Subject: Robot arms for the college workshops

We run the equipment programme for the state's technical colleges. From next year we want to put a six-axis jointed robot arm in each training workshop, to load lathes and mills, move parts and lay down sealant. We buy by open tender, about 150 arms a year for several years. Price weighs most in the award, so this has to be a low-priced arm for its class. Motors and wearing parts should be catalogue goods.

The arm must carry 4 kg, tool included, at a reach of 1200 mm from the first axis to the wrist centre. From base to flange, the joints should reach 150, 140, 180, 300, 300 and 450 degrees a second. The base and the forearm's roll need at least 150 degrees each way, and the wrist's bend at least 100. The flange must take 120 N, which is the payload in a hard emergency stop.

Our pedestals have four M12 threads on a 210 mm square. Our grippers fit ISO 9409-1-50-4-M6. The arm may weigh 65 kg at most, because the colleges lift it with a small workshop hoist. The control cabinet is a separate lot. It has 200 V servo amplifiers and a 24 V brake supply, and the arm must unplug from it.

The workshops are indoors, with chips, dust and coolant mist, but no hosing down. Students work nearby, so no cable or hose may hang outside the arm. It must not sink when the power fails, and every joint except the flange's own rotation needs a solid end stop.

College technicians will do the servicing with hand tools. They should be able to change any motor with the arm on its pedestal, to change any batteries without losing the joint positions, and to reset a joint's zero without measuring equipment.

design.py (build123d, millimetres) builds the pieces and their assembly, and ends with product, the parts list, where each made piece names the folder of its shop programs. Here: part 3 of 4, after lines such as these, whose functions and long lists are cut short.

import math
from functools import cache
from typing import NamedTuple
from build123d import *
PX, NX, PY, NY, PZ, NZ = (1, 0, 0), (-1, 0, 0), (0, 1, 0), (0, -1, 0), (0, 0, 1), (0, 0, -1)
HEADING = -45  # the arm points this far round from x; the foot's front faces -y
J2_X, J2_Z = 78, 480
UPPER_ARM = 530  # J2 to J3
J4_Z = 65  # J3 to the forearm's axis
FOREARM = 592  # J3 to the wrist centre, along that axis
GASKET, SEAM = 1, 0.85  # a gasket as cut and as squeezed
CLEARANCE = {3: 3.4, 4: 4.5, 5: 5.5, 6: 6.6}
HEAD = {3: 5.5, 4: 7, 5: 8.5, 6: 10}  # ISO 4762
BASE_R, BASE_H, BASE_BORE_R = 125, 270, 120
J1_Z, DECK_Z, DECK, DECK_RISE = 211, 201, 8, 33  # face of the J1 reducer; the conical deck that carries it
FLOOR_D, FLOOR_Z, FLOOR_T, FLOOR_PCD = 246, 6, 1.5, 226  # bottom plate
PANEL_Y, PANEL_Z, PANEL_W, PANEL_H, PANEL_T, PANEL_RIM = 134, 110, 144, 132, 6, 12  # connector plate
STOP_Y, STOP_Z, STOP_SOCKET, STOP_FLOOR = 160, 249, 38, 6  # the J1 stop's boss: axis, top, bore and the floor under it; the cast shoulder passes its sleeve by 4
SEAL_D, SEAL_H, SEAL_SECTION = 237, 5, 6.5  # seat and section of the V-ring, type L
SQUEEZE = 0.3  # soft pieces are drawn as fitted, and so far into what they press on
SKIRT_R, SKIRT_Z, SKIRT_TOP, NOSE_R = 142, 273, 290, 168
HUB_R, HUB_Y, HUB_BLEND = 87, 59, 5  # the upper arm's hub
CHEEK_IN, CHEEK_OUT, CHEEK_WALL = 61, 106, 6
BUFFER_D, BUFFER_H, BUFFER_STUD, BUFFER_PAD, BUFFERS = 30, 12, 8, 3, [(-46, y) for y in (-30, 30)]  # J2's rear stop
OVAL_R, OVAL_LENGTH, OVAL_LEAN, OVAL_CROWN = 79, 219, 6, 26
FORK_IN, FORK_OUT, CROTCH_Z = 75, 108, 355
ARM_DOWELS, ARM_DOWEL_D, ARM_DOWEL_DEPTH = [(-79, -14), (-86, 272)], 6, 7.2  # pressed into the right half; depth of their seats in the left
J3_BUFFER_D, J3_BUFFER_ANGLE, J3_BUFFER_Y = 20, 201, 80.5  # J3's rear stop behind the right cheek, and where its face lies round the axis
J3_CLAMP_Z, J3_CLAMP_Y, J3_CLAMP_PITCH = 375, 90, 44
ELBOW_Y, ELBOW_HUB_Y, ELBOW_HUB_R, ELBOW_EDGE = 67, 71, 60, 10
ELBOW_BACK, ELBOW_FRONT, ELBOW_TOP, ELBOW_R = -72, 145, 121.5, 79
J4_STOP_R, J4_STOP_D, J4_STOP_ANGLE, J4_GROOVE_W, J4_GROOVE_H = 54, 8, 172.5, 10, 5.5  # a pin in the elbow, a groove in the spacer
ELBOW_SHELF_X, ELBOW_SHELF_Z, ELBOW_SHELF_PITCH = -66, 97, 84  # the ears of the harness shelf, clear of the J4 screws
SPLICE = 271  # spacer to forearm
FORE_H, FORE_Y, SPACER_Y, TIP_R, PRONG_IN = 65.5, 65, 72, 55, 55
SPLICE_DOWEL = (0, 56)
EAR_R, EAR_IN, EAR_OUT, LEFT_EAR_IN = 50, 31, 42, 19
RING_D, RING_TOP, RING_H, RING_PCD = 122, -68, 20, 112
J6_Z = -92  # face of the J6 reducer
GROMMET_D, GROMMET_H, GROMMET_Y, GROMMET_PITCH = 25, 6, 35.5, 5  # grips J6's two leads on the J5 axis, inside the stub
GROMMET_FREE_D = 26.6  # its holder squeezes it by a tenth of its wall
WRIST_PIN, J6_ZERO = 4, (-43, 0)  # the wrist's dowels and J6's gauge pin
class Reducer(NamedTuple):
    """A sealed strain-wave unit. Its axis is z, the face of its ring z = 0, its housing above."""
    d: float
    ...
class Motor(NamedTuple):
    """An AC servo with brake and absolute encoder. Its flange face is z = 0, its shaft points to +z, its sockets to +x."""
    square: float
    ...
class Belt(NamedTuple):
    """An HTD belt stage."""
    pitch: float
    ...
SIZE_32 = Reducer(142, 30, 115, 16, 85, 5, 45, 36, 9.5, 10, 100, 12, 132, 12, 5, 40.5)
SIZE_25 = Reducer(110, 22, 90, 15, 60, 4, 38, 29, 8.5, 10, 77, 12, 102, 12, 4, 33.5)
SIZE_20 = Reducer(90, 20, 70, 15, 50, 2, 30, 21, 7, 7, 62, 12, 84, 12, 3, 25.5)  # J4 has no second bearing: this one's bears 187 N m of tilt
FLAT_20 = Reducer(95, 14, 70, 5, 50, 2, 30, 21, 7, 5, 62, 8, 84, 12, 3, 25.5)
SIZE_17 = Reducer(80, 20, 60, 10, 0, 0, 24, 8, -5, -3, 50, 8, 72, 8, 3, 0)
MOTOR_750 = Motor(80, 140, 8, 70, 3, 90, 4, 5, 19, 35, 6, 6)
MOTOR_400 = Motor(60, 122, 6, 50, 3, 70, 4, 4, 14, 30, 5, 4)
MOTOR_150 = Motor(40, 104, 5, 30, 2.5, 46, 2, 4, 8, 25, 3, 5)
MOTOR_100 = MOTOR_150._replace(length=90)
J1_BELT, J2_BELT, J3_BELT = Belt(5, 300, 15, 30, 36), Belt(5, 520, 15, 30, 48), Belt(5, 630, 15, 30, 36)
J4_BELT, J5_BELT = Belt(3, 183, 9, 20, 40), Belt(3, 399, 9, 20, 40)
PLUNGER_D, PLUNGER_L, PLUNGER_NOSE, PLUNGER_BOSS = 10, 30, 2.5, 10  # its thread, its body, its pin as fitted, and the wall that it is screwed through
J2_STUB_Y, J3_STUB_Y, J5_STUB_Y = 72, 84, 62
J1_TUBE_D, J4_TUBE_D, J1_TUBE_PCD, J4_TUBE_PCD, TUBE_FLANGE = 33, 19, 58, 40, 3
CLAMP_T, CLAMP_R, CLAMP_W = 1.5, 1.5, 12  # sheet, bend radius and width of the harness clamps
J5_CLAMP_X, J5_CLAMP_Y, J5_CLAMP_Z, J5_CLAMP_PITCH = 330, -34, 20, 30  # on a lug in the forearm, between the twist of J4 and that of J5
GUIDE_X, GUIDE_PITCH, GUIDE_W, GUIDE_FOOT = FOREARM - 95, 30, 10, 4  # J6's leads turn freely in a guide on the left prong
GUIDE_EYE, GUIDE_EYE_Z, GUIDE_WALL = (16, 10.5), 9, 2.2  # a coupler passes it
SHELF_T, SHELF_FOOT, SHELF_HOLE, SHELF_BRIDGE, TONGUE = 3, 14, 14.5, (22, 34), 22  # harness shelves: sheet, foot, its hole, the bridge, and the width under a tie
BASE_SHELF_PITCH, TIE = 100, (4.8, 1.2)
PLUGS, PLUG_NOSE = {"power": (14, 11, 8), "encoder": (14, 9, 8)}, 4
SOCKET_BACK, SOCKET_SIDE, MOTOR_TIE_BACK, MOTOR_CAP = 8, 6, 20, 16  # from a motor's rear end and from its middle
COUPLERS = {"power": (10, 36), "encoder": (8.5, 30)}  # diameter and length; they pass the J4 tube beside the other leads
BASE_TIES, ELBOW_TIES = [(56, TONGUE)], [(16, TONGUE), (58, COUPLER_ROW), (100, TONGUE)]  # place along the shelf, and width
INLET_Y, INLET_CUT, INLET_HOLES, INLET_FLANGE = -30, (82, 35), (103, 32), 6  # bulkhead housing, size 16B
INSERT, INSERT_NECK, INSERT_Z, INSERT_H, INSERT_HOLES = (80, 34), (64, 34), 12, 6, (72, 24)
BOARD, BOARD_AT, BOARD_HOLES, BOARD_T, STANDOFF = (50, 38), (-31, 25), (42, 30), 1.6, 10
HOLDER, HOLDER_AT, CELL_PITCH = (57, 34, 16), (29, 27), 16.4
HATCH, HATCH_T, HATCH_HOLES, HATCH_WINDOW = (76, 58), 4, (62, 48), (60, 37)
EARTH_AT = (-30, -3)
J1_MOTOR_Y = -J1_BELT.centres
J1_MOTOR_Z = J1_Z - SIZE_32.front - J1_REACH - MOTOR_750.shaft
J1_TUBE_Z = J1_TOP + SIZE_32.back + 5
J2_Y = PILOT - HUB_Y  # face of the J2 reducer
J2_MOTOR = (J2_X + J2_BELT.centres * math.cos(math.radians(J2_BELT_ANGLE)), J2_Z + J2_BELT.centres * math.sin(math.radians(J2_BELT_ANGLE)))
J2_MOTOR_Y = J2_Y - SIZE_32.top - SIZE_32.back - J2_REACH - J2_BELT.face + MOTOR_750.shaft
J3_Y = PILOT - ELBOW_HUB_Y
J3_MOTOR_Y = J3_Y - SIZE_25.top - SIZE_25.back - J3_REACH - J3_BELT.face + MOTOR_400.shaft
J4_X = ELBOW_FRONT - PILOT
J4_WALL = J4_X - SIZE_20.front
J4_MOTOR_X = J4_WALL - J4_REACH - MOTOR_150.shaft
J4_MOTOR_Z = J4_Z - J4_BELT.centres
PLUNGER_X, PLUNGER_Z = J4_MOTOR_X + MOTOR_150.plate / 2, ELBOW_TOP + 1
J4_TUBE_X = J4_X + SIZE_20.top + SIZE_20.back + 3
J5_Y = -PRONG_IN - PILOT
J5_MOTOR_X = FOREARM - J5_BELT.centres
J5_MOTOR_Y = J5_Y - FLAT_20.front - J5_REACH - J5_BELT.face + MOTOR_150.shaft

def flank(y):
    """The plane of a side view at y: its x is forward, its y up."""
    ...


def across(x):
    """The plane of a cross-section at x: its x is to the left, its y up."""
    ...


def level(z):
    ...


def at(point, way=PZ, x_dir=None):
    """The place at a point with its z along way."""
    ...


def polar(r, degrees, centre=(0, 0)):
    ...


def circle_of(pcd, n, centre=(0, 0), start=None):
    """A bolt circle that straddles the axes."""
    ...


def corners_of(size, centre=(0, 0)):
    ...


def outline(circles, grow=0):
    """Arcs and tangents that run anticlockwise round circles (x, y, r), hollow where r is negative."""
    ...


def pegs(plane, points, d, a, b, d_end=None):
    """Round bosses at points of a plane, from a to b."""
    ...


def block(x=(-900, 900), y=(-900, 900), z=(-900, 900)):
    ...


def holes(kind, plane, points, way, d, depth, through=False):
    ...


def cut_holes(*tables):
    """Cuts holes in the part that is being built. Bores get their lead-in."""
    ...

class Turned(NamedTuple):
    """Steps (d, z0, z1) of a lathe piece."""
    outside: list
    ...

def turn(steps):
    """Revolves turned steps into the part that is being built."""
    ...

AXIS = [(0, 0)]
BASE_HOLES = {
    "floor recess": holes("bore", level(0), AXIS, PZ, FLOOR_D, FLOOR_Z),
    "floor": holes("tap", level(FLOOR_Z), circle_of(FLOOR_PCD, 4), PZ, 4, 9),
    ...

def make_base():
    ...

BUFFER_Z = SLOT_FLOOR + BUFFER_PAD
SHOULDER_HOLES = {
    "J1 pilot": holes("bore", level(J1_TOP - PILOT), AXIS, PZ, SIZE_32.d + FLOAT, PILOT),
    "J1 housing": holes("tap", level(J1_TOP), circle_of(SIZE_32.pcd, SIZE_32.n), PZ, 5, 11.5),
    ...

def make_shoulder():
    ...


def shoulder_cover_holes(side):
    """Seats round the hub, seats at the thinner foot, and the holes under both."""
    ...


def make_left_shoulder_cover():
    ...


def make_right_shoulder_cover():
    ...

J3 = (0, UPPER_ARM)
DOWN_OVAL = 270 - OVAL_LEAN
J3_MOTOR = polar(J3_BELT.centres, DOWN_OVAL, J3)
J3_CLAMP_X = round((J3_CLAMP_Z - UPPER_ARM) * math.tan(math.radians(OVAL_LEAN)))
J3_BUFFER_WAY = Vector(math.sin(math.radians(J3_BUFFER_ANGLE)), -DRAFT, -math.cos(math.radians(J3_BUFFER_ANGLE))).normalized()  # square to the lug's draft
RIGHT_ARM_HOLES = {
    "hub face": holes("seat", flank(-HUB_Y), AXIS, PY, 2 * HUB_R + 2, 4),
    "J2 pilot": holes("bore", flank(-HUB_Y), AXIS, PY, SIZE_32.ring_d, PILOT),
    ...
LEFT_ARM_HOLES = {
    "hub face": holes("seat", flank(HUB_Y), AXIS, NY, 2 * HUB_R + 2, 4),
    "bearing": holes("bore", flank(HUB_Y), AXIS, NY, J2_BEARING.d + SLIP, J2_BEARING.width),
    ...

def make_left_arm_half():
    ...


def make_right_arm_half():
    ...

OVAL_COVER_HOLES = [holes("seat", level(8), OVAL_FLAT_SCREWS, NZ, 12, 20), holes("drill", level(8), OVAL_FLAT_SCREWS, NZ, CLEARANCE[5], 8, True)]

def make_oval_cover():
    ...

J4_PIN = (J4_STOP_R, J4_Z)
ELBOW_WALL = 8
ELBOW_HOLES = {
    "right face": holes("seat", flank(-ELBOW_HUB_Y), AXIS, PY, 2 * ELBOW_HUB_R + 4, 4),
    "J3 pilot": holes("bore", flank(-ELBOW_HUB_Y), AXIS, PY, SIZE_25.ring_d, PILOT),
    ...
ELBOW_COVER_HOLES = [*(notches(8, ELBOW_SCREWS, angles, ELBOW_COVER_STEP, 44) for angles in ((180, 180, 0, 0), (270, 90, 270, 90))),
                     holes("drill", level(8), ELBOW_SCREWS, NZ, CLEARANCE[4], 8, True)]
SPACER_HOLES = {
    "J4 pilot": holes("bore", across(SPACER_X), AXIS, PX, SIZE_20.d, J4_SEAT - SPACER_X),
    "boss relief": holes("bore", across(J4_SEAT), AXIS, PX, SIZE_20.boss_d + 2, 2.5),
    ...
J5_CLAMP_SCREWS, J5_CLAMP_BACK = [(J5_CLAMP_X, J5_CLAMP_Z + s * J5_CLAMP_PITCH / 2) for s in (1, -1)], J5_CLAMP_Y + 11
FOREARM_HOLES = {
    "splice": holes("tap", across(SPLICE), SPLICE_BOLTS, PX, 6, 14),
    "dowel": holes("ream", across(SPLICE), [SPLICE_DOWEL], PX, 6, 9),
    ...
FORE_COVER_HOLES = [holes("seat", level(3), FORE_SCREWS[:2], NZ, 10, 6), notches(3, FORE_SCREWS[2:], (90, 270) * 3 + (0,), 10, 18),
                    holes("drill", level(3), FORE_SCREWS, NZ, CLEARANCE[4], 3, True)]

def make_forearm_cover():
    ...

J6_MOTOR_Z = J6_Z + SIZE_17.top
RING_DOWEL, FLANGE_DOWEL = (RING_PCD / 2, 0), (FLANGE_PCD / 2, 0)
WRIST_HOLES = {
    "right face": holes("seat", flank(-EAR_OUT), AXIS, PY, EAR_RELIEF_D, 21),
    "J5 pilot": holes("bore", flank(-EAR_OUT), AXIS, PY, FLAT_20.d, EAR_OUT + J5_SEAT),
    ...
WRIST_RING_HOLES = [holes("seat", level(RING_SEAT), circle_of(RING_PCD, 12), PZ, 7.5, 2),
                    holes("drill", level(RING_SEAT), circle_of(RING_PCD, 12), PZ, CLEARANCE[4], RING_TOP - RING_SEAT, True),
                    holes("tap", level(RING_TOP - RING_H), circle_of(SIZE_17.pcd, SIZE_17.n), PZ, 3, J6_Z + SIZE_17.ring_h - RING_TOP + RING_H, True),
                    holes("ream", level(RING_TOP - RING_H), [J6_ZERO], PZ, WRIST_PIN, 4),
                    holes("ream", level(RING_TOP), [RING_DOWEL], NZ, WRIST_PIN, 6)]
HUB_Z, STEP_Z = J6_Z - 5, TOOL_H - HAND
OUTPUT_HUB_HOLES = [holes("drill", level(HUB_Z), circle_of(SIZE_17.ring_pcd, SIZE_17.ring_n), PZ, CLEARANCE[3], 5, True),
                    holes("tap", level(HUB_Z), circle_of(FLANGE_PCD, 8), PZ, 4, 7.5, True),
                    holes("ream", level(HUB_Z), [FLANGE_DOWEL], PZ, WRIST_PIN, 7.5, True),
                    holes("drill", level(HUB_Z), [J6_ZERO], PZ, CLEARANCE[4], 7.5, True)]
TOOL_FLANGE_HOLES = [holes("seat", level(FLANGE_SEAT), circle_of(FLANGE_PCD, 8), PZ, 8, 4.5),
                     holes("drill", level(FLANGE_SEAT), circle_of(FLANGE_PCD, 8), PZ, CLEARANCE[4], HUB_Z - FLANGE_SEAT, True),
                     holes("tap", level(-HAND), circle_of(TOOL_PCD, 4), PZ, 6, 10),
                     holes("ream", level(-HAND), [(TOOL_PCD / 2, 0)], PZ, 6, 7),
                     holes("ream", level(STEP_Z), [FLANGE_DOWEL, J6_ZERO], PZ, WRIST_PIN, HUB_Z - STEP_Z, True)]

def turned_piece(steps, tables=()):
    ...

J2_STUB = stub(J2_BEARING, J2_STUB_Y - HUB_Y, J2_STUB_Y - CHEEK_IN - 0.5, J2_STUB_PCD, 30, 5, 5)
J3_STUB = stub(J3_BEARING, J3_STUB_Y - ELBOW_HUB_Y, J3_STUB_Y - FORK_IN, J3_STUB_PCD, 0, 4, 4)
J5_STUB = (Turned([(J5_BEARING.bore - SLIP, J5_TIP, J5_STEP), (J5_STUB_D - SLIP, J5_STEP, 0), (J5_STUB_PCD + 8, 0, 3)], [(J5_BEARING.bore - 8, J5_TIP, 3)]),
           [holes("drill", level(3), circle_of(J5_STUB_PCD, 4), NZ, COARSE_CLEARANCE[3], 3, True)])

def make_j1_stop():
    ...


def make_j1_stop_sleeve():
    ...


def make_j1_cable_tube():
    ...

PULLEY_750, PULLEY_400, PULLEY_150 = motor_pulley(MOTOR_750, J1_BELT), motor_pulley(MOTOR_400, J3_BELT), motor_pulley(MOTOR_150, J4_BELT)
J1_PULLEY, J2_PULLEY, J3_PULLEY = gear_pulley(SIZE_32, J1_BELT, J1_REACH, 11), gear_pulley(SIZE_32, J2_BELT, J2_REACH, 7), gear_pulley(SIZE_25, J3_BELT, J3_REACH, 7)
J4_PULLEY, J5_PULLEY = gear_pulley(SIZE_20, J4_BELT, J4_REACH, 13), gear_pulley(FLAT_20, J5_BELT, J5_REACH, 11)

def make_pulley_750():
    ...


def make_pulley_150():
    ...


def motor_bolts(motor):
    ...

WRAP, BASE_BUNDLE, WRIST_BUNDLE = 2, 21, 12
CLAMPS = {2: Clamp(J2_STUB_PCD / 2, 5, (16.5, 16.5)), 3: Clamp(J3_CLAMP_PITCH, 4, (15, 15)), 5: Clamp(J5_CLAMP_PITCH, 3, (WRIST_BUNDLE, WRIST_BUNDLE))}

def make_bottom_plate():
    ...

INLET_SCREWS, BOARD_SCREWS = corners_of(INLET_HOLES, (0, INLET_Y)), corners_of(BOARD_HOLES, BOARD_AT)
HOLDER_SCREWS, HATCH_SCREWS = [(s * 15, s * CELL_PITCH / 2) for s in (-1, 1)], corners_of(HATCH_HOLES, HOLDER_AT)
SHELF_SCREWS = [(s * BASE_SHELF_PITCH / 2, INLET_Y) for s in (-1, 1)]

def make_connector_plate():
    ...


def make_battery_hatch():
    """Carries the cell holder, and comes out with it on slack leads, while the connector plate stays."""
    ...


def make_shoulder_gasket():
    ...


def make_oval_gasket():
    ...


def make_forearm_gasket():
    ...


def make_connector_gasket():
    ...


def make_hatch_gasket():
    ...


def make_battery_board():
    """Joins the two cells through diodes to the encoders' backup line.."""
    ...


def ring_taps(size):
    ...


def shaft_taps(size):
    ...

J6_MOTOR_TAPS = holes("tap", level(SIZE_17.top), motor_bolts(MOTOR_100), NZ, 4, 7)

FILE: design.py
def make_circular_spline(size):
    """The ring of a reducer, with the inner race of its crossed roller bearing."""
    race, end, cam = size.ring_h + 4, size.ring_h + 9, size.shaft_d + 6.1
    inside = [(size.shaft_d + 0.08, 0, race - 0.05)] if size.front > 0 else [(0, 0, -size.front - 0.5), (size.shaft_d + 0.08, -size.front - 0.5, race - 0.05)]
    steps = Turned([(size.ring_d - 0.02, 0, race), (size.ring_d + 4, race, end)], inside + [(cam, race - 0.05, end)])
    return turned_piece(steps, [ring_taps(size)])


def make_flexspline(size):
    """The housing of a reducer: flexspline, outer race and sealed back plate."""
    race, end, top = size.ring_h + 3.95, size.ring_h + 9.05, size.top + size.boss_h
    outside = [(size.d - 0.02, size.ring_h, size.top)] + [(size.boss_d, size.top, top)] * (size.boss_h > 0)
    inside = [(size.ring_d + 0.06, size.ring_h, race), (size.ring_d + 4.08, race, end)]
    inside += [(size.shaft_d + 0.08, end, top)] if size.boss_h else [(size.shaft_d + 0.08, end, top - 3), (MOTOR_100.pilot_d, top - 3, top)]
    bolts = circle_of(size.pcd, size.n)
    tables = [holes("drill", level(size.ring_h), bolts, PZ, CLEARANCE[size.screw], size.length)]
    tables += [holes("seat", level(size.ring_h + 3), bolts, PZ, 6, 3)] * (size is FLAT_20) + [J6_MOTOR_TAPS] * (size is SIZE_17)
    return turned_piece(Turned(outside, inside), tables)


def make_wave_generator(size):
    cam, top = size.ring_h + 4, size.top + size.back
    steps = Turned([(size.shaft_d - 0.01, -size.front, cam), (size.shaft_d + 6, cam, cam + 5), (size.shaft_d - 0.01, cam + 5, top)], [(size.bore, -size.front, top)])
    with BuildPart() as wave:
        turn(steps)
        if size.shaft_pcd:
            cut_holes(*shaft_taps(size))
        else:
            add(block((0, PULLEY_150.keyway[1]), (-MOTOR_100.key / 2, MOTOR_100.key / 2)), mode=Mode.SUBTRACT)
    return wave.part


def socket(motor, lead):
    """Middle of the face of a motor's power or encoder socket."""
    return Vector(motor.square / 2, -SOCKET_SIDE if lead == "power" else SOCKET_SIDE, SOCKET_BACK - motor.length)


def motor_corner(motor):
    """Half the width of the flat between the flutes that clear a motor's screws."""
    return motor.pcd / math.sqrt(8) - HEAD[motor.screw] / 2 - 0.8


def make_stator(motor):
    """The case of a motor: flange, stator, brake, and the encoder's cap."""
    a, corner, cap = motor.square, motor_corner(motor), MOTOR_CAP - motor.length
    with BuildPart() as case:
        with BuildSketch():
            RectangleRounded(a, a, a / 10)
        extrude(amount=-motor.flange)
        for low, high, shrink in ((-motor.length * 0.55, -motor.flange, 0), (cap, -motor.length * 0.55, 0.6), (-motor.length, cap, 2)):
            with BuildSketch(level(low)):
                Rectangle(a - shrink, a - shrink)
                with Locations(*corners_of((2 * corner + a, 2 * corner + a))):
                    RectangleRounded(a, a, 4, mode=Mode.SUBTRACT)
            extrude(amount=high - low)
        add(pegs(level, AXIS, motor.pilot_d - 0.02, 0, motor.pilot_h))
        for lead, size in PLUGS.items():
            with Locations(at(socket(motor, lead), PX, PZ)):
                Box(*size[:2], 2, align=(Align.CENTER, Align.CENTER, Align.MAX))
                add(plug_nose(lead, 0.02), mode=Mode.SUBTRACT)
        add(pegs(level, AXIS, motor.shaft_d + 0.06, 10 - motor.length, 5) + pegs(level, AXIS, a / 2 + 0.2, -motor.length / 2 - 0.05, -11.95), mode=Mode.SUBTRACT)
        cut_holes(holes("drill", level(0), motor_bolts(motor), NZ, CLEARANCE[motor.screw], motor.flange))
    return case.part


def make_rotor(motor):
    """A motor's shaft, with its magnets and its key (DIN 6885)."""
    with BuildPart() as rotor:
        turn(Turned([(motor.shaft_d - 0.01, 11 - motor.length, -motor.length / 2), (motor.square / 2, -motor.length / 2, -12), (motor.shaft_d - 0.01, -12, motor.shaft)], [(0, 11 - motor.length, motor.shaft)]))
        with BuildSketch(across(0)):
            with Locations((0, motor.shaft * 0.6)):
                SlotOverall(motor.shaft * 0.64, motor.key - 0.02, rotation=90)
        extrude(amount=motor.shaft_d / 2 + motor.key * 0.4)
    return rotor.part


def plug_nose(lead, grip=0):
    """The power plug's is oblong with one corner cut off, the encoder's round with a flat: neither enters the other's socket. The sockets grip them on their flats."""
    if lead == "encoder":
        return pegs(level, AXIS, 7.5, -PLUG_NOSE, 0)[0] & block(x=(grip - 3.2, 9))
    half = 3 - grip
    return Solid.extrude(Face(Wire.make_polygon([(-5.5, -half), (5.5, -half), (5.5, half - 2), (3.5, half), (-5.5, half)])), (0, 0, -PLUG_NOSE))


def make_plug(lead):
    with BuildPart() as plug:
        Box(*PLUGS[lead], align=(Align.CENTER, Align.CENTER, Align.MIN))
        chamfer(plug.edges().group_by(Axis.Z)[-1], 1)
        add(plug_nose(lead))
    return plug.part


def make_belt(belt):
    """From the motor's axis along x. Its teeth are drawn on the free runs only."""
    wheels = [(0, 0, belt.tip_d(belt.motor_teeth) / 2), (belt.centres, 0, belt.tip_d(belt.gear_teeth) / 2)]
    r, depth, *_ = belt.groove
    with BuildPart() as band:
        with BuildSketch():
            add(Face(outline(wheels, belt.pitch * 0.34)))
            add(Face(outline(wheels)), mode=Mode.SUBTRACT)
            for run in outline(wheels, r - depth + 0.15).edges().filter_by(GeomType.LINE):
                count = int((run.length - 5 * belt.pitch) // belt.pitch)
                with Locations(*(run.position_at(0.5 + (k - count / 2) * belt.pitch / run.length) for k in range(count + 1))):
                    Circle(r - 0.1)
        extrude(amount=belt.width / 2, both=True)
    return band.part

def make_race(bearing, outer):
    middle = bearing.bore + 0.45 * (bearing.d - bearing.bore)
    a, b, gap = bearing.width * 0.3, bearing.width * 0.7, 0.04
    if outer:
        return turned_piece(Turned([(bearing.d, 0, bearing.width)], [(middle + gap, 0, a - gap), (middle + 2 + gap, a - gap, b + gap), (middle + gap, b + gap, bearing.width)]))
    return turned_piece(Turned([(middle, 0, a), (middle + 2, a, b), (middle, b, bearing.width)], [(bearing.bore, 0, bearing.width)]))


def make_dust_seal():
    """Stretched from 225 onto its seat; the skirt bends its lip from a height of 10.5 to 8."""
    r, edge, lip = SEAL_D / 2 - 2 * SQUEEZE, SEAL_D / 2 + SEAL_SECTION, SKIRT_Z - BASE_H + SEAL_H + 2 * SQUEEZE
    with BuildPart() as seal:
        with BuildSketch(Plane.XZ):
            Polygon((r, 0), (edge, 0), (edge, 3.4), (r + 2.5, 5), (edge, lip - 1), (edge - 0.5, lip), (r, 6), align=None)
        revolve(axis=Axis.Z)
    return seal.part


INLET_BACK = -15
INSERT_TAPS = holes("tap", level(INSERT_Z), corners_of(INSERT_HOLES), NZ, 3, 8)


def make_inlet():
    """Bulkhead housing of size 16B with its flange gasket, from the connector plate's outer face."""
    with BuildPart() as inlet:
        with BuildSketch():
            RectangleRounded(113, 43, 5)
            with Locations(*corners_of(INLET_HOLES)):
                Circle(CLEARANCE[4] / 2, mode=Mode.SUBTRACT)
        extrude(amount=INLET_FLANGE)
        with BuildSketch():
            RectangleRounded(93, 43, 5)
        extrude(amount=28)
        with BuildSketch(level(INSERT_Z)):
            RectangleRounded(*INSERT, 3)
        extrude(amount=28, mode=Mode.SUBTRACT)
        with BuildSketch():
            RectangleRounded(*INSERT_NECK, 3)
        extrude(amount=INSERT_Z, mode=Mode.SUBTRACT)
        cut_holes(INSERT_TAPS)
        add([peg for x in (-30, 30) for peg in pegs(flank, [(x, 18)], 6, -26, -20) + pegs(flank, [(x, 18)], 6, 20, 26)])  # catches for the hood's levers
    return inlet.part


def make_inlet_insert():
    """Belongs to the harness. Unscrewed, it tips back through its housing, and the J1 belt passes over it."""
    with BuildPart() as insert:
        with BuildSketch(level(INSERT_Z)):
            RectangleRounded(INSERT[0] - 0.4, INSERT[1] - 0.4, 3)
            with Locations(*corners_of(INSERT_HOLES)):
                Circle(CLEARANCE[3] / 2, mode=Mode.SUBTRACT)
        extrude(amount=INSERT_H)
        with BuildSketch(level(INSERT_Z)):
            RectangleRounded(INSERT_NECK[0] - 1, INSERT_NECK[1] - 1, 3)
        extrude(amount=INLET_BACK - INSERT_Z)
        with BuildSketch(level(INSERT_Z + INSERT_H)):
            with GridLocations(5.2, 4.5, 12, 6):
                Rectangle(1.6, 1.6)
        extrude(amount=8)
    return insert.part


CELL_D, CELL_L, CELL_Z = 14.3, 50.3, 12.2


def make_cell_holder():
    with BuildPart() as holder:
        Box(*HOLDER, align=(Align.CENTER, Align.CENTER, Align.MIN))
        add(pegs(across, [(s * CELL_PITCH / 2, CELL_Z) for s in (-1, 1)], CELL_D + 0.04, -CELL_L / 2, CELL_L / 2), mode=Mode.SUBTRACT)
        add([block((-CELL_L / 2, CELL_L / 2), (s * CELL_PITCH / 2 - 6.75, s * CELL_PITCH / 2 + 6.75), (CELL_Z, 30)) for s in (-1, 1)], mode=Mode.SUBTRACT)
        screws = [(x, -y) for x, y in HOLDER_SCREWS]
        cut_holes(holes("seat", level(2), screws, NZ, 6, 6), holes("drill", level(2), screws, NZ, CLEARANCE[3], 2))
    return holder.part


def make_cell():
    return turned_piece(Turned([(CELL_D, 0, CELL_L - 1.2), (5.1, CELL_L - 1.2, CELL_L)], [(0, 0, CELL_L)]))


def make_earth_lug():
    with BuildPart() as lug:
        with BuildSketch():
            Circle(4.5)
            Rectangle(16, 5, align=(Align.MIN, Align.CENTER))
            Circle(2.15, mode=Mode.SUBTRACT)
        extrude(amount=2)
    return lug.part


def make_wrap(c):
    """Foam tape round the harness, as its saddle squeezes it."""
    with BuildPart() as wrap:
        with BuildSketch(flank(0)):
            with Locations((0, c.height / 2)):
                RectangleRounded(c.gap + SQUEEZE, c.height + SQUEEZE, WRAP)
                RectangleRounded(*c.bundle, c.bundle[1] / 2 - 0.1, mode=Mode.SUBTRACT)
        extrude(amount=CLAMP_W / 2, both=True)
    return wrap.part


def make_shelf_wrap(bundle):
    """Foam tape round the harness, as its tie squeezes it onto a shelf, whose bearing face is y = 0."""
    with BuildPart() as wrap:
        with BuildSketch():
            with Locations((0, bundle / 2 + WRAP)):
                Circle(bundle / 2 + WRAP + SQUEEZE / 2)
                Circle(bundle / 2, mode=Mode.SUBTRACT)
        extrude(amount=CLAMP_W / 2, both=True)
    return wrap.part


def cable_tie(loop, head, angle=0):
    """Drawn tight round the circles of its loop; its head stands on the strap at a point, and looks along angle."""
    with BuildPart() as tie:
        with BuildSketch():
            add(Face(outline(loop, TIE[1])))
            with Locations(polar(TIE[1] + 1.5, angle, head)):
                Rectangle(4, 4, rotation=angle)
            add(Face(outline(loop, 0.02)), mode=Mode.SUBTRACT)
        extrude(amount=TIE[0] / 2, both=True)
    return tie.part


def make_shelf_tie(load, width=TONGUE):
    """Round a shelf's tongue, whose bearing face is y = 0, and round the circles of its load."""
    x = width / 2 - 0.05
    return cable_tie([(-x, 0.05 - SHELF_T, 0.05), (x, 0.05 - SHELF_T, 0.05), *load], (0, -SHELF_T), -90)


def wrapped(bundle):
    """The load of a tie over a bundle in foam tape, with the tongue's edges if they stand out beside it."""
    r, x = bundle / 2 + WRAP, TONGUE / 2 - 0.05
    return [(x, -0.05, 0.05), (0, r, r), (-x, -0.05, 0.05)] if r < x else [(0, r, r)]


def lead_d(motor, lead):
    return 4 if motor is MOTOR_100 else 4.5 if lead == "encoder" else {MOTOR_750: 7, MOTOR_400: 6}.get(motor, 5)


def make_motor_tie(motor):
    """Holds a motor's two leads on its case, so that no joint's twist or pull reaches their plugs."""
    a, c = motor.square / 2 - 0.35, motor_corner(motor) - 0.05
    leads = [(motor.square / 2 + lead_d(motor, lead) / 2, socket(motor, lead).Y, lead_d(motor, lead) / 2) for lead in PLUGS]
    corners = [(x, y, 0.05) for x, y in ((a, c), (c, a), (-c, a), (-a, c), (-a, -c), (-c, -a), (c, -a), (a, -c))]
    touched = corners[:-1] if motor.square == 40 else corners  # there the power lead lifts the strap off the last corner
    return cable_tie(leads + touched, ((a + c) / 2, (a + c) / 2), 45)


# The couplers of J5 and J6 on the elbow's shelf, the encoders' on top: the middle of each, in the order in which their leads lie round the bundle.
COUPLER_PLACES = {(6, "encoder"): (-4.3, 14.25), (6, "power"): (-5.05, 5), (5, "power"): (5.05, 5), (5, "encoder"): (4.3, 14.25)}
COUPLER_LOAD = sorted(((x, y, COUPLERS[lead][0] / 2) for (_, lead), (x, y) in COUPLER_PLACES.items()), reverse=True)


def make_coupler(lead):
    """A mated pair of in-line connectors; the tie lies across their joint."""
    d, length = COUPLERS[lead]
    return turned_piece(Turned([(d, -length / 2, length / 2)], [(0, -length / 2, length / 2)]))


def make_buffer(d):
    """A bumper with a threaded stud; it stands on z = 0."""
    with BuildPart() as buffer:
        with BuildSketch(Plane.XZ) as section:
            Polygon((0, -BUFFER_STUD), (3, -BUFFER_STUD), (3, 0), (d / 2, 0), (d / 2, BUFFER_H), (0, BUFFER_H), align=None)
            fillet(section.vertices().sort_by_distance((d / 2, BUFFER_H, 0))[0], 2)
        revolve(axis=Axis.Z)
    return buffer.part


def make_plunger():
    """A threaded body with a hexagon socket at z = 0; its sprung pin points to -z."""
    tip = -PLUNGER_L - PLUNGER_NOSE
    with BuildPart() as plunger:
        turn(Turned([(4.5, tip, -PLUNGER_L), (PLUNGER_D, -PLUNGER_L, 0)], [(0, tip, 0)]))
        with BuildSketch():
            RegularPolygon(PLUNGER_D / 4, 6, major_radius=False)
        extrude(amount=-4, mode=Mode.SUBTRACT)
    return plunger.part


def make_grommet():
    """The slit insert of a cable gland, which is opened to go over the leads."""
    return turned_piece(Turned([(GROMMET_FREE_D, 0, GROMMET_H)], [(0, 0, GROMMET_H)]),
                        [holes("drill", level(0), circle_of(GROMMET_PITCH, 2, start=0), PZ, lead_d(MOTOR_100, "power"), GROMMET_H, True)])


def make_blanking_plug():
    return turned_piece(Turned([(SPACER_HOLES["splice seats"].d + 2 * SQUEEZE, 0, 6)], [(0, 0, 2), (8, 2, 6)]))


def make_standoff():
    return turned_piece(Turned([(4.2, 0, STANDOFF)], [(3, 0, STANDOFF)]))


def make_dowel(d, length):
    return turned_piece(Turned([(d, 0, length)], [(0, 0, length)]))


@cache
def make_screw(d, length, kind="cap"):
    """ISO 4762, or "set" ISO 4026; the shank points to -z."""
    r, c, top = d / 2, 0.12 * d, d if kind == "cap" else 0
    crown = {"cap": [(r, 0), (HEAD[d] / 2, 0), (HEAD[d] / 2, 0.9 * d), (HEAD[d] * 0.45, d)], "set": [(r, 0)]}[kind]
    key = {"cap": {3: 2.5, 4: 3, 5: 4, 6: 5}[d], "set": d / 2}[kind]
    with BuildPart() as screw:
        with BuildSketch(Plane.XZ):
            Polygon((0, -length), (r - c, -length), (r, c - length), *crown, (0, top), align=None)
        revolve(axis=Axis.Z)
        with BuildSketch(level(top)):
            RegularPolygon(key / 2, 6, major_radius=False)
        extrude(amount=-0.55 * d, mode=Mode.SUBTRACT)
    return screw.part


# ================================================================ Where everything sits

SHOULDER = Rot(0, 0, HEADING)
ARM = SHOULDER * Pos(J2_X, 0, J2_Z)
ELBOW = ARM * Pos(0, 0, UPPER_ARM)
FORE = ELBOW * Pos(0, 0, J4_Z)
WRIST = FORE * Pos(FOREARM, 0, 0)
FRAME = {"base": Pos(), "shoulder": SHOULDER, "upper arm": ARM, "elbow": ELBOW, "forearm": FORE, "wrist": WRIST, "flange": WRIST}
PLATE = at((0, PANEL_Y + SEAM, PANEL_Z), PY, NX)
BOARD_PLACE = PLATE * at((*BOARD_AT, PANEL_T - STANDOFF), NZ)
HATCH_PLACE = PLATE * Pos(*HOLDER_AT, PANEL_T + SEAM)
HOLDER_PLACE = HATCH_PLACE * at((0, 0, 0), NZ)
INLET_PLACE = PLATE * Pos(0, INLET_Y, PANEL_T)
ELBOW_LID = ELBOW * at((ELBOW_BACK - SEAM, 0, 0), NX, NY)
STOP = Pos(0, STOP_Y, STOP_Z)
OVAL_MIDDLE, OVAL_WAY = polar(OVAL_LENGTH / 2, DOWN_OVAL, J3), polar(1, DOWN_OVAL)
OVAL_LIDS = [ARM * at((OVAL_MIDDLE[0], s * (FORK_OUT + SEAM), OVAL_MIDDLE[1]), (0, s, 0), (OVAL_WAY[0], 0, OVAL_WAY[1])) for s in (-1, 1)]
FORE_LIDS = [FORE * at((0, s * (FORE_Y + SEAM), 0), (0, s, 0)) for s in (-1, 1)]
UNDER = Pos(0, 0, -SEAM)  # a gasket under its cover
STUBS = {2: SHOULDER * at((J2_X, J2_STUB_Y, J2_Z), PY), 3: ARM * at((0, J3_STUB_Y, UPPER_ARM), PY), 5: WRIST * at((0, J5_STUB_Y, 0), PY)}
BEARINGS = {2: ARM * at((0, HUB_Y, 0), NY), 3: ELBOW * at((0, ELBOW_HUB_Y, 0), NY), 5: WRIST * at((0, EAR_OUT, 0), NY)}
J3_BUFFER = ARM * at(RIGHT_ARM_HOLES["buffer"].mouths[0], J3_BUFFER_WAY, J3_BUFFER_WAY.cross(Vector(PY)))
PLUNGER = ELBOW * Pos(PLUNGER_X, 0, PLUNGER_Z)
GUIDE = FORE * at((GUIDE_X, FORE_Y, 0), PY, PZ)
BASE_SHELF = PLATE * at((0, INLET_Y, 0), NZ, NX)
ELBOW_SHELF = ELBOW * at((ELBOW_SHELF_X - SHELF_T, 0, ELBOW_SHELF_Z), PX, PY)
BASE_TIE, = (BASE_SHELF * Pos(0, SHELF_T - SHELF_HOLE, z) for z, _ in BASE_TIES)
REAR_TIE, COUPLER_TIE, FRONT_TIE = (ELBOW_SHELF * Pos(0, SHELF_T - SHELF_HOLE, z) for z, _ in ELBOW_TIES)
J1_TUBE_PLACE, J4_TUBE_PLACE = SHOULDER * at((0, 0, J1_TUBE_Z), NZ), FORE * at((J4_TUBE_X, 0, 0), PX)


class Drive(NamedTuple):
    """One axis: the link it stands on, the link it turns, and what lies between."""
    on: str
    moves: str
    size: Reducer
    motor: Motor
    belt: Belt
    ring_fixed: bool  # else the housing is fixed and the ring turns
    gear: Location
    mount: Location  # of the motor
    teeth: int  # the reducer's ratio

    @property
    def pulley(self):
        return self.gear * (at((0, 0, -self.size.front), NZ) if self.ring_fixed else Pos(0, 0, self.size.top + self.size.back))

    @property
    def tie(self):
        return self.mount * Pos(0, 0, MOTOR_TIE_BACK - self.motor.length)

    def plug(self, lead):
        return self.mount * at(socket(self.motor, lead), PX, PZ)

    @property
    def belt_place(self):
        middle = (self.mount * Pos(0, 0, self.motor.shaft - self.belt.face / 2)).position
        way, reach = way_of(self.mount), self.gear.position - middle
        return Location(Plane(middle, x_dir=reach - way * reach.dot(way), z_dir=way))


def way_of(place, way=PZ):
    return (place * Pos(*way)).position - place.position


LEANING = polar(1, -OVAL_LEAN)
DRIVES = {
    1: Drive("base", "shoulder", SIZE_32, MOTOR_750, J1_BELT, True, Pos(0, 0, J1_Z), at((0, J1_MOTOR_Y, J1_MOTOR_Z), PZ, PY), 100),
    2: Drive("shoulder", "upper arm", SIZE_32, MOTOR_750, J2_BELT, False, ARM * at((0, J2_Y, 0), NY), SHOULDER * at((J2_MOTOR[0], J2_MOTOR_Y, J2_MOTOR[1]), NY), 100),
    3: Drive("upper arm", "elbow", SIZE_25, MOTOR_400, J3_BELT, False, ELBOW * at((0, J3_Y, 0), NY), ARM * at((J3_MOTOR[0], J3_MOTOR_Y, J3_MOTOR[1]), NY, (LEANING[0], 0, LEANING[1])), 100),
    4: Drive("elbow", "forearm", SIZE_20, MOTOR_150, J4_BELT, True, FORE * at((J4_X, 0, 0), PX), ELBOW * at((J4_MOTOR_X, 0, J4_MOTOR_Z), PX, NZ), 50),
    5: Drive("forearm", "wrist", FLAT_20, MOTOR_150, J5_BELT, True, WRIST * at((0, J5_Y, 0), PY), FORE * at((J5_MOTOR_X, J5_MOTOR_Y, 0), NY, NX), 50),
    6: Drive("wrist", "flange", SIZE_17, MOTOR_100, None, False, WRIST * at((0, 0, J6_Z), PZ, PY), WRIST * at((0, 0, J6_MOTOR_Z), NZ, PY), 50),
}
J1_HOUSING = SHOULDER * DRIVES[1].gear
J6_HOUSING = WRIST * Pos(0, 0, J6_Z)
LEADS = [(n, lead) for n in DRIVES for lead in PLUGS]


def heads(frame, table, grip=0):
    """Places of the screws that go into a table's holes, grip in front of their mouths."""
    return [frame * at(p - Vector(table.way) * grip, tuple(-v for v in table.way)) for p in table.mouths]


J2_CLAMP_SCREWS = (3, 4)  # the two screws of the stub that the harness passes between
# Each set of screws: its size, the body it belongs to, its places. All are set with medium thread locker, which also seals the holes that go through.
SCREWS = {
    "J1 stop": ("M6x16", "base", heads(Pos(), BASE_HOLES["stop screw"])),
    "bottom plate": ("M4x8", "base", heads(Pos(), BASE_HOLES["floor"], FLOOR_T)),
    "connector plate": ("M4x14", "base", heads(Pos(), BASE_HOLES["panel"], PANEL_T + SEAM)),
    "inlet": ("M4x12", "base", [PLATE * Pos(*p, PANEL_T + INLET_FLANGE) for p in INLET_SCREWS]),
    "insert": ("M3x12", "base", heads(INLET_PLACE, INSERT_TAPS, INSERT_H)),
    "hatch": ("M4x10", "base", [HATCH_PLACE * Pos(*p, HATCH_T) for p in corners_of(HATCH_HOLES)]),
    "base shelf": ("M4x8", "base", [PLATE * at((*p, -SHELF_T), NZ) for p in SHELF_SCREWS]),
    "earth": ("M4x8", "base", [PLATE * at((*EARTH_AT, -2), NZ)]),
    "holder": ("M3x6", "base", [HATCH_PLACE * at((*p, -2), NZ) for p in HOLDER_SCREWS]),
    "board": ("M3x8", "base", [BOARD_PLACE * Pos(*p, BOARD_T) for p in corners_of(BOARD_HOLES)]),
    "J1 ring": ("M5x20", "base", heads(Pos(), BASE_HOLES["ring seats"])),
    "J1 housing": ("M5x40", "shoulder", heads(SHOULDER, SHOULDER_HOLES["J1 housing"], SIZE_32.length)),
    "J1 tube": ("M3x10", "shoulder", heads(SHOULDER, SHOULDER_HOLES["tube"], TUBE_FLANGE)),
    "J1 plate": ("M5x16", "base", heads(Pos(), BASE_HOLES["plate"], MOTOR_750.plate)),
    "J2 housing": ("M5x40", "shoulder", heads(SHOULDER, SHOULDER_HOLES["J2 housing"], SIZE_32.length)),
    "J2 ring": ("M5x20", "upper arm", heads(ARM, RIGHT_ARM_HOLES["ring"])),
    "J2 plate": ("M5x14", "shoulder", heads(SHOULDER, SHOULDER_HOLES["plate"], MOTOR_750.plate)),
    "right shoulder cover": ("M5x16", "shoulder", heads(SHOULDER, shoulder_cover_holes(-1)[0])),
    "right shoulder cover foot": ("M5x12", "shoulder", heads(SHOULDER, shoulder_cover_holes(-1)[1])),
    "left shoulder cover": ("M5x16", "shoulder", heads(SHOULDER, shoulder_cover_holes(1)[0])),
    "left shoulder cover foot": ("M5x12", "shoulder", heads(SHOULDER, shoulder_cover_holes(1)[1])),
    "arm halves": ("M6x45", "upper arm", heads(ARM, LEFT_ARM_HOLES["split seats"])),
    "J3 housing": ("M4x30", "upper arm", heads(ARM, RIGHT_ARM_HOLES["J3 housing"], SIZE_25.length)),
    "J3 ring": ("M4x16", "elbow", [ELBOW * at(p + Vector(0, ELBOW_WALL, 0), PY) for p in ELBOW_HOLES["J3 ring"].mouths]),
    "J3 plate": ("M5x12", "upper arm", heads(ARM, RIGHT_ARM_HOLES["plate"], MOTOR_400.plate)),
    "right oval cover": ("M5x18", "upper arm", heads(OVAL_LIDS[0], OVAL_COVER_HOLES[0])),
    "left oval cover": ("M5x18", "upper arm", heads(OVAL_LIDS[1], OVAL_COVER_HOLES[0])),
    "J4 ring": ("M3x12", "elbow", heads(ELBOW, ELBOW_HOLES["J4 ring seats"])),
    "J4 housing": ("M3x30", "forearm", heads(FORE, SPACER_HOLES["J4 housing"], SIZE_20.length)),
    "J4 tube": ("M3x8", "forearm", heads(FORE, SPACER_HOLES["tube"], TUBE_FLANGE)),
    "J4 plate": ("M4x12", "elbow", heads(ELBOW, ELBOW_HOLES["plate"], MOTOR_150.plate)),
    "elbow shelf": ("M4x10", "elbow", heads(ELBOW, ELBOW_HOLES["shelf"], SHELF_T)),
    "elbow cover": ("M4x16", "elbow", heads(ELBOW_LID, ELBOW_COVER_HOLES[0])),
    "splice": ("M6x20", "forearm", heads(FORE, SPACER_HOLES["splice seats"])),
    "J5 housing": ("M3x18", "wrist", heads(WRIST, WRIST_HOLES["J5 housing"], FLAT_20.length - 3)),
    "J5 ring": ("M3x8", "forearm", heads(FORE, FOREARM_HOLES["J5 ring"])),
    "J5 stub": ("M3x10", "forearm", heads(FORE, FOREARM_HOLES["stub"], J5_STUB[1][0].depth)),
    "J5 clamp": ("M3x8", "forearm", heads(FORE, FOREARM_HOLES["clamp"], CLAMP_T)),
    "J5 guide": ("M3x10", "forearm", heads(FORE, FOREARM_HOLES["guide"], GUIDE_FOOT)),
    "J5 plate": ("M4x12", "forearm", heads(FORE, FOREARM_HOLES["plate"], MOTOR_150.plate)),
    "right forearm cover": ("M4x12", "forearm", heads(FORE_LIDS[0], FORE_COVER_HOLES[-1])),
    "left forearm cover": ("M4x12", "forearm", heads(FORE_LIDS[1], FORE_COVER_HOLES[-1])),
    "J6 housing": ("M3x25", "wrist", [WRIST * Pos(*p, J6_MOTOR_Z) for p in circle_of(SIZE_17.pcd, SIZE_17.n)]),
    "wrist ring": ("M4x25", "wrist", heads(WRIST, WRIST_RING_HOLES[0])),
    "J6 ring": ("M3x10", "flange", heads(WRIST, OUTPUT_HUB_HOLES[0])),
    "tool flange": ("M4x10", "flange", heads(WRIST, TOOL_FLANGE_HOLES[0])),
    "J3 stub": ("M4x12", "upper arm", heads(ARM, LEFT_ARM_HOLES["stub"], J3_STUB[1][0].depth)),
    "J3 clamp": ("M4x8", "upper arm", heads(ARM, LEFT_ARM_HOLES["clamp"], CLAMP_T)),
    "J2 stub": ("M5x16", "shoulder", [place for k, place in enumerate(heads(SHOULDER, SHOULDER_HOLES["stub"], J2_STUB[1][0].depth)) if k not in J2_CLAMP_SCREWS]),
    "J2 clamp": ("M5x16", "shoulder", [heads(SHOULDER, SHOULDER_HOLES["stub"], J2_STUB[1][0].depth + CLAMP_T)[k] for k in J2_CLAMP_SCREWS]),
}
J2_CLAMP_ENDS = [SHOULDER_HOLES["stub"].mouths[k] + Vector(0, J2_STUB[1][0].depth, 0) for k in J2_CLAMP_SCREWS]
CLAMP_PLACES = {2: SHOULDER * at((J2_CLAMP_ENDS[0] + J2_CLAMP_ENDS[1]) / 2, PY, J2_CLAMP_ENDS[1] - J2_CLAMP_ENDS[0]),
                3: ARM * at((J3_CLAMP_X, J3_CLAMP_Y, J3_CLAMP_Z), PY), 5: FORE * at((J5_CLAMP_X, J5_CLAMP_Y, J5_CLAMP_Z), NY, PZ)}
MOTOR_PULLEYS = {1: PULLEY_750, 2: PULLEY_750, 3: PULLEY_400, 4: PULLEY_150, 5: PULLEY_150}
GEAR_PULLEYS = {1: J1_PULLEY, 2: J2_PULLEY, 3: J3_PULLEY, 4: J4_PULLEY, 5: J5_PULLEY}
for n, drive in DRIVES.items():
    size = "M5x14" if drive.motor is MOTOR_750 else "M4x10"
    SCREWS[f"J{n} motor"] = (size, drive.on, [drive.mount * at((*p, -drive.motor.flange), NZ) for p in motor_bolts(drive.motor)])
    if drive.belt:
        web, grub = GEAR_PULLEYS[n].holes[0], MOTOR_PULLEYS[n].holes[0]
        SCREWS[f"J{n} pulley"] = (f"M3x{web.depth + 5}", f"J{n} wave", [drive.pulley * Pos(p.X, p.Y, web.depth) for p in web.mouths])
        SCREWS[f"J{n} grub"] = ("set M4x8" if grub.d == 4 else "set M3x5", f"J{n} rotor", heads(drive.mount, grub))


def screw_kind(size):
    return size.split()[0] if " " in size else "cap"


def screw_copies(size):
    d, length = map(int, size.split("M")[1].split("x"))
    return [place * make_screw(d, length, screw_kind(size)) for kind, _, places in SCREWS.values() if kind == size for place in places]


def screw_piece(size):
    return {"cap": "Screw ", "set": "Set screw "}[screw_kind(size)] + size.split()[-1]


def screws(name):
    """The copies of one set of screws."""
    size, _, places = SCREWS[name]
    before = sum(len(p) for kind, _, p in list(SCREWS.values())[:list(SCREWS).index(name)] if kind == size)
    return [f"{screw_piece(size)}-{before + k + 1}" for k in range(len(places))]


# ================================================================ Harness

# Radius and roll of the ring of leads, by their count; they lie round the one that leaves next.
RINGS = {10: (7.6, 291), 8: (5.7, 336), 6: (5, 348), 4: (3.5, 321)}
RING_ORDER = [*COUPLER_PLACES, *(key for key in LEADS[::-1] if key not in COUPLER_PLACES)]
TWIST_BEND, FIXED_BEND = 46, 16  # radii of the runs that the joints twist, and of leads that lie still
LOOP_BEND, ENCODER_BEND = 54, 35  # of the twisted runs that hold J2's thick power lead, and of its encoder lead by itself
INLET_FACE = PANEL_Y + SEAM + PANEL_T + INLET_BACK
INLET_Z = PANEL_Z + INLET_Y


def under_clamp(n):
    return tuple((FRAME[DRIVES[n].on].inverse() * CLAMP_PLACES[n] * Pos(0, 0, CLAMPS[n].height / 2)).position)


def on_shelf(tie, x, y, z=0):
    """A point beside one of the elbow's ties, in the elbow's frame."""
    return (ELBOW.inverse() * tie * Pos(x, y, z)).position


def bends(body, radius, *corners):
    """Body, point and direction along a run through corners, each rounded to the radius or to what its straights leave."""
    points = [Vector(p) for p in corners]
    ways = [(b - a).normalized() for a, b in zip(points, points[1:])]
    turns = [a.get_angle(b) for a, b in zip(ways, ways[1:])]
    legs = [0, *(math.tan(math.radians(turn / 2)) for turn in turns), 0]
    fits = [(b - a).length / (s + t) for a, b, s, t in zip(points, points[1:], legs, legs[1:])]
    out = []
    for k, (a, b, turn) in enumerate(zip(ways, ways[1:], turns), 1):
        r, inward, count = min(radius, *fits[k - 1:k + 1]), (b - a * a.dot(b)).normalized(), math.ceil(turn / 24)
        for c, s in (polar(1, turn * step / count) for step in range(count + 1)):
            point = points[k] + a * r * (s - legs[k]) + inward * r * (1 - c)
            if not out or (point - out[-1][1]).length > 0.5:
                out.append((body, point, a * c + inward * s))
    return out


def bundled(count, places):
    return [(*place, count) for place in places]


# The middle of the bundle: body, point and direction in that body's frame, and its count of leads.
# In the base it lies in a loop, which takes J1's twist and lets the connector plate come out 150.
J2_HELD, J3_HELD, J5_HELD = (Vector(under_clamp(n)) for n in CLAMPS)
ALONG_CLAMP = CLAMP_W / 2
REAR_HELD, FRONT_HELD = (on_shelf(tie, 0, WRIST_BUNDLE / 2 + WRAP, s * ALONG_CLAMP) for tie, s in ((REAR_TIE, -1), (FRONT_TIE, 1)))
BASE_ENTRY, BASE_HELD = ((BASE_TIE * Pos(0, BASE_BUNDLE / 2 + WRAP, s * ALONG_CLAMP)).position for s in (-1, 1))
BASE_LOOP = [(0, 42, BASE_HELD.Z), (70, -32, 184), (98, -60, 39), (-17, 28, 3), (0, 0, 136)]  # upright, beside the J1 motor
TO_SHOULDER = bundled(10, [("base", BASE_ENTRY, NY), *bends("base", LOOP_BEND, BASE_HELD, *BASE_LOOP, (0, 0, J1_Z))])
# Its turn under the J2 motor starts inside the tube, on the side away from the left cheek.
TUBE_SPOT, UNDER_MOTOR, J2_CLAMP_WAY = (-4, -4), J1_TUBE_Z + 29, Vector(0.5, 0, 0.866)
TO_ARM = bundled(8, [*bends("shoulder", TWIST_BEND, (*TUBE_SPOT, J1_Z), (*TUBE_SPOT, UNDER_MOTOR), (TUBE_SPOT[0], J2_HELD.Y + 1, UNDER_MOTOR), J2_HELD - J2_CLAMP_WAY * 79, J2_HELD),
                     ("shoulder", J2_HELD, J2_CLAMP_WAY),
                     *bends("shoulder", TWIST_BEND, J2_HELD, (J2_X, J2_HELD.Y, J2_Z), (J2_X, 0, J2_Z)),
                     *bends("upper arm", TWIST_BEND, (0, HUB_Y, 0), (0, -18, 0), (-12, -10, 100)), ("upper arm", (-20, 0, 150), (-0.05, 0.2, 1))])
TO_ELBOW = bundled(6, [("upper arm", (-26, 48, 250), (0, 0.7, 0.75)), ("upper arm", J3_HELD - (0, 0, CLAMP_W), PZ),
                       *bends("upper arm", TWIST_BEND, J3_HELD, J3_HELD + (0, 0, 16), (0, 124, UPPER_ARM), (0, 0, UPPER_ARM))])

# Behind the J3 axis it turns up onto the shelf. In the forearm it swings out to the lower left, and back across to the clamp.
TO_SHELF = bundled(4, bends("elbow", TWIST_BEND, (0, ELBOW_Y, 0), (0, 0, 0), (REAR_HELD.X - TWIST_BEND, 0, 0), REAR_HELD - (TWIST_BEND, 0, 0), REAR_HELD)
                   + [("elbow", REAR_HELD + (CLAMP_W, 0, 0), PX)])
TO_CLAMP = bundled(4, [("elbow", FRONT_HELD - (CLAMP_W, 0, 0), PX), *bends("elbow", TWIST_BEND, FRONT_HELD, FRONT_HELD + (14, 0, 0), (J4_MOTOR_X - 12, 0, J4_Z), (J4_WALL, 0, J4_Z)),
                       *bends("forearm", TWIST_BEND, (J4_TUBE_X, 0, 0), (SPLICE - 42, 0, 0), (J5_CLAMP_X + 6, 42, -42), (400, 42, -42), (400, J5_HELD.Y, J5_HELD.Z), J5_HELD),
                       ("forearm", J5_HELD - (ALONG_CLAMP, 0, 0), NX)])
TRUNK = [*TO_SHOULDER, *TO_ARM, *TO_ELBOW, *TO_SHELF, *TO_CLAMP]
COUPLED_AT = len(TRUNK) - len(TO_CLAMP)
LEAVES_AT = {2: len(TO_SHOULDER), 3: len(TO_SHOULDER + TO_ARM) - 1, 4: COUPLED_AT - len(TO_SHELF), 5: len(TRUNK), 6: len(TRUNK)}


def station(body, point, way):
    return [body, tuple((FRAME[body] * Pos(*point)).position), tuple(way_of(FRAME[body], Vector(way).normalized()))]


def bundle_stations(n, lead):
    """The stations of one lead in the bundle, whose section is carried along without twist."""
    side, before, out, k = Vector(PX), Vector(NY), [], RING_ORDER.index((n, lead))
    for body, point, way, count in TRUNK[:LEAVES_AT[n]]:
        way, around = Vector(way).normalized(), count - (count > 4)
        side = side - (before + way) * (side.dot(way) / (1 + before.dot(way)))
        radius, roll = RINGS[count]
        spot = polar(radius * (k < around), roll + 360 * k / around)
        out.append(station(body, Vector(point) + side * spot[0] + way.cross(side) * spot[1], way))
        before = way
    return out


def motor_stations(n, lead):
    """A lead's last stretch: along its motor's case, under the tie and into its plug."""
    drive = DRIVES[n]
    point = socket(drive.motor, lead) + Vector(lead_d(drive.motor, lead) / 2, 0, 0)
    return [[drive.on, tuple((drive.mount * Pos(point + Vector(0, 0, z))).position), tuple(way_of(drive.mount, NZ))] for z in (MOTOR_TIE_BACK - SOCKET_BACK + TIE[0] / 2, PLUGS[lead][0] / 2)]


def wide_tail(n, lead, radius, *corners, last_y):
    """Round the corners in wide turns, and from last_y along the motor to its tie."""
    body = DRIVES[n].on
    tie = (FRAME[body].inverse() * Pos(motor_stations(n, lead)[0][1])).position
    return bends(body, radius, *corners, (tie.X, last_y, tie.Z), tie)


def j4_tail(lead):
    """From the J3 axis in one wide turn under the motor."""
    y, z = socket(MOTOR_150, lead).Y, J4_MOTOR_Z - (MOTOR_150.square + lead_d(MOTOR_150, lead)) / 2
    low = -RINGS[6][0] * (lead == "encoder")
    return bends("elbow", TWIST_BEND, (0, ELBOW_Y, low), (0, 48, low), (0, y - 49, -65), (82, y - 49, -65), (82, y, z), (J4_MOTOR_X - MOTOR_150.length, y, z))


def j5_tail(lead, start):
    """From the clamp back round its lug, and down onto the motor."""
    x, z = J5_MOTOR_X - (MOTOR_150.square + lead_d(MOTOR_150, lead)) / 2, -socket(MOTOR_150, lead).Y
    turn, y = start.X - FIXED_BEND, 2 * J5_CLAMP_BACK - start.Y
    return bends("forearm", FIXED_BEND, start, (turn, start.Y, start.Z), (turn, y, 42), (x, y, 42), (x, y, z), (x, FORE_Y, z))


def j6_tail(lead, start):
    """From the clamp round to the left window, through the guide, and along the J5 axis into the grommet; behind that it lies still, and bends up into its plug."""
    side = math.copysign(GROMMET_PITCH / 2, socket(MOTOR_100, lead).Y)
    turn, back, y = start.X + J5_HELD.Y, (side - J5_HELD.Y, J5_CLAMP_Z + 2 * side), FORE_Y + GUIDE_EYE_Z + side
    plug_y, plug_z = (MOTOR_100.square + lead_d(MOTOR_100, lead)) / 2, J6_MOTOR_Z + MOTOR_100.length - SOCKET_BACK - PLUGS[lead][0] / 2
    return [*bends("forearm", TWIST_BEND, start, (turn, start.Y, start.Z), (turn, *back), (J5_CLAMP_X + 30, *back), (J5_MOTOR_X - 10, y, 0), (GUIDE_X, y, 0)),
            *bends("wrist", TWIST_BEND, (GUIDE_X - FOREARM, y, 0), (side, y + 1.5, 0), (side, GROMMET_Y + GROMMET_H, 0)),
            *bends("wrist", FIXED_BEND, (side, GROMMET_Y, 0), (side, plug_y, 0), (1.5 * side, plug_y, plug_z))]


# Where the leads of J1 to J3 run by themselves, from the bundle to their motors.
TAILS = {
    (1, "power"): [("base", (-53, 45, 108), (-1, -0.8, 1)), ("base", (-58, 10, 130), (0.4, -1, 0.2)), ("base", (-1, -22, 89), (0.4, 0, -1))],
    (1, "encoder"): [("base", (-56, 67, 108), (-1, -0.8, 0.7)), ("base", (-73, 12, 141), (0.3, -1, 0)), ("base", (-15, -21, 90), (0.3, 0, -1))],
    (2, "power"): wide_tail(2, "power", LOOP_BEND, (8, -4, J1_Z), (8, -4, 272), (4, 81, 341), (120, 64, 283), (123, -72, 288), last_y=-13),
    (2, "encoder"): wide_tail(2, "encoder", ENCODER_BEND, (5, -10, J1_Z), (5, -10, 290), (56, -67, 357), last_y=19),
    (3, "power"): wide_tail(3, "power", TWIST_BEND, (4, -52, 200), last_y=-43),
    (3, "encoder"): wide_tail(3, "encoder", TWIST_BEND, (4, -61, 200), last_y=-52),
}


def lead_routes(n, lead):
    """A lead from the inlet to its motor; those of J5 and J6 in two lengths, with a coupler between and a tie on each side of it."""
    bundle = bundle_stations(n, lead) if n in LEAVES_AT else []
    x, z = (2.5 * bundle[0][1][0], bundle[0][1][2] - TRUNK[0][1].Z - 1) if bundle else (-27, -7 if lead == "power" else 7)
    inlet = station("base", (x, INLET_FACE, INLET_Z + z), NY)
    if n < 5:
        return [[inlet, *bundle, *(station(*place) for place in TAILS.get((n, lead)) or j4_tail(lead)), *motor_stations(n, lead)]]
    tail = [station(*place) for place in (j5_tail if n == 5 else j6_tail)(lead, (FORE.inverse() * Pos(bundle[-1][1])).position)[1:]]
    rear, front = (station("elbow", on_shelf(COUPLER_TIE, *COUPLER_PLACES[n, lead], s * COUPLERS[lead][1] / 2), PX) for s in (-1, 1))
    return [[inlet, *bundle[:COUPLED_AT], rear], [front, *bundle[COUPLED_AT:], *tail, *motor_stations(n, lead) * (n == 5)]]


def on_board(spot):
    return BOARD_AT[0] + spot[0], BOARD_AT[1] - spot[1], PANEL_T - STANDOFF - BOARD_T


def panel_lead(d, finish, *points):
    return {"d": d, "finish": finish, "through": [["base", tuple((PLATE * Pos(*p)).position), tuple(way_of(PLATE, way))] for p, way in points]}


if __name__ == "__main__":
    stator = {m: make_stator(m) for m in (MOTOR_750, MOTOR_400, MOTOR_150, MOTOR_100)}
    rotor = {m: make_rotor(m) for m in stator}
    ring = {s: make_circular_spline(s) for s in (SIZE_32, SIZE_25, SIZE_20, FLAT_20, SIZE_17)}
    housing = {s: make_flexspline(s) for s in ring}
    wave = {s: make_wave_generator(s) for s in ring}
    oval_cover, oval_gasket, forearm_cover, forearm_gasket = make_oval_cover(), make_oval_gasket(), make_forearm_cover(), make_forearm_gasket()
    shoulder_gasket, pulley_750, pulley_150 = make_shoulder_gasket(), make_pulley_750(), make_pulley_150()
    plug, coupler = ({lead: make(lead) for lead in PLUGS} for make in (make_plug, make_coupler))
    cell, standoff, blank, buffer = make_cell(), make_standoff(), make_blanking_plug(), make_buffer(BUFFER_D)
    dowel, wrist_dowel = make_dowel(ARM_DOWEL_D, 16), make_dowel(WRIST_PIN, 12)
    lead_wrap, lead_tie = make_shelf_wrap(WRIST_BUNDLE), make_shelf_tie(wrapped(WRIST_BUNDLE))
    motor_tie = {m: make_motor_tie(m) for m in (MOTOR_750, MOTOR_400, MOTOR_150)}

    assembly = Compound(children=[
        Pos() * make_base(),  # Base-1
        Pos(0, 0, FLOOR_Z - FLOOR_T) * make_bottom_plate(),  # Bottom plate-1
        Pos(0, 0, BASE_H - SEAL_H) * make_dust_seal(),  # Dust seal-1
        STOP * make_j1_stop(),  # J1 stop-1
        STOP * make_j1_stop_sleeve(),  # J1 stop sleeve-1
        PLATE * make_connector_plate(),  # Connector plate-1
        PLATE * UNDER * make_connector_gasket(),  # Connector gasket-1
        INLET_PLACE * make_inlet(),  # Inlet-1
        INLET_PLACE * make_inlet_insert(),  # Inlet insert-1
        PLATE * at((*EARTH_AT, 0), NZ) * make_earth_lug(),  # Earth lug-1
        *[PLATE * at((*p, PANEL_T), NZ) * standoff for p in BOARD_SCREWS],  # Standoff
        BOARD_PLACE * make_battery_board(),  # Battery board-1
        HATCH_PLACE * make_battery_hatch(),  # Battery hatch-1
        HATCH_PLACE * UNDER * make_hatch_gasket(),  # Hatch gasket-1
        HOLDER_PLACE * make_cell_holder(),  # Cell holder-1
        *[HOLDER_PLACE * at((-CELL_L / 2, s * CELL_PITCH / 2, CELL_Z), PX) * cell for s in (-1, 1)],  # Cell
        SHOULDER * make_shoulder(),  # Shoulder-1
        SHOULDER * make_right_shoulder_cover(),  # Right shoulder cover-1
        SHOULDER * make_left_shoulder_cover(),  # Left shoulder cover-1
        *[SHOULDER * Location(flank(y)) * shoulder_gasket for y in (-CHEEK_OUT, CHEEK_OUT + GASKET)],  # Shoulder gasket
        J1_TUBE_PLACE * make_j1_cable_tube(),  # J1 cable tube-1
        *[SHOULDER * Pos(*p, BUFFER_Z) * buffer for p in BUFFERS],  # J2 buffer
        ARM * make_right_arm_half(),  # Right arm half-1
        ARM * make_left_arm_half(),  # Left arm half-1
        J3_BUFFER * make_buffer(J3_BUFFER_D),  # J3 buffer-1
        *[ARM * at((x, -9, z), PY) * dowel for x, z in ARM_DOWELS],  # Dowel
        FORE * at((SPLICE + 9, *SPLICE_DOWEL), NX) * dowel,  # Dowel-3
        ELBOW * at((ELBOW_FRONT - 10, *J4_PIN), PX) * make_dowel(J4_STOP_D, 16),  # J4 stop pin-1
        *[WRIST * Pos(*p, z) * wrist_dowel for p, z in ((RING_DOWEL, RING_TOP - 6), (FLANGE_DOWEL, HUB_Z - 5))],  # Wrist dowel
        *[lid * oval_cover for lid in OVAL_LIDS],  # Oval cover
        *[lid * UNDER * oval_gasket for lid in OVAL_LIDS],  # Oval gasket
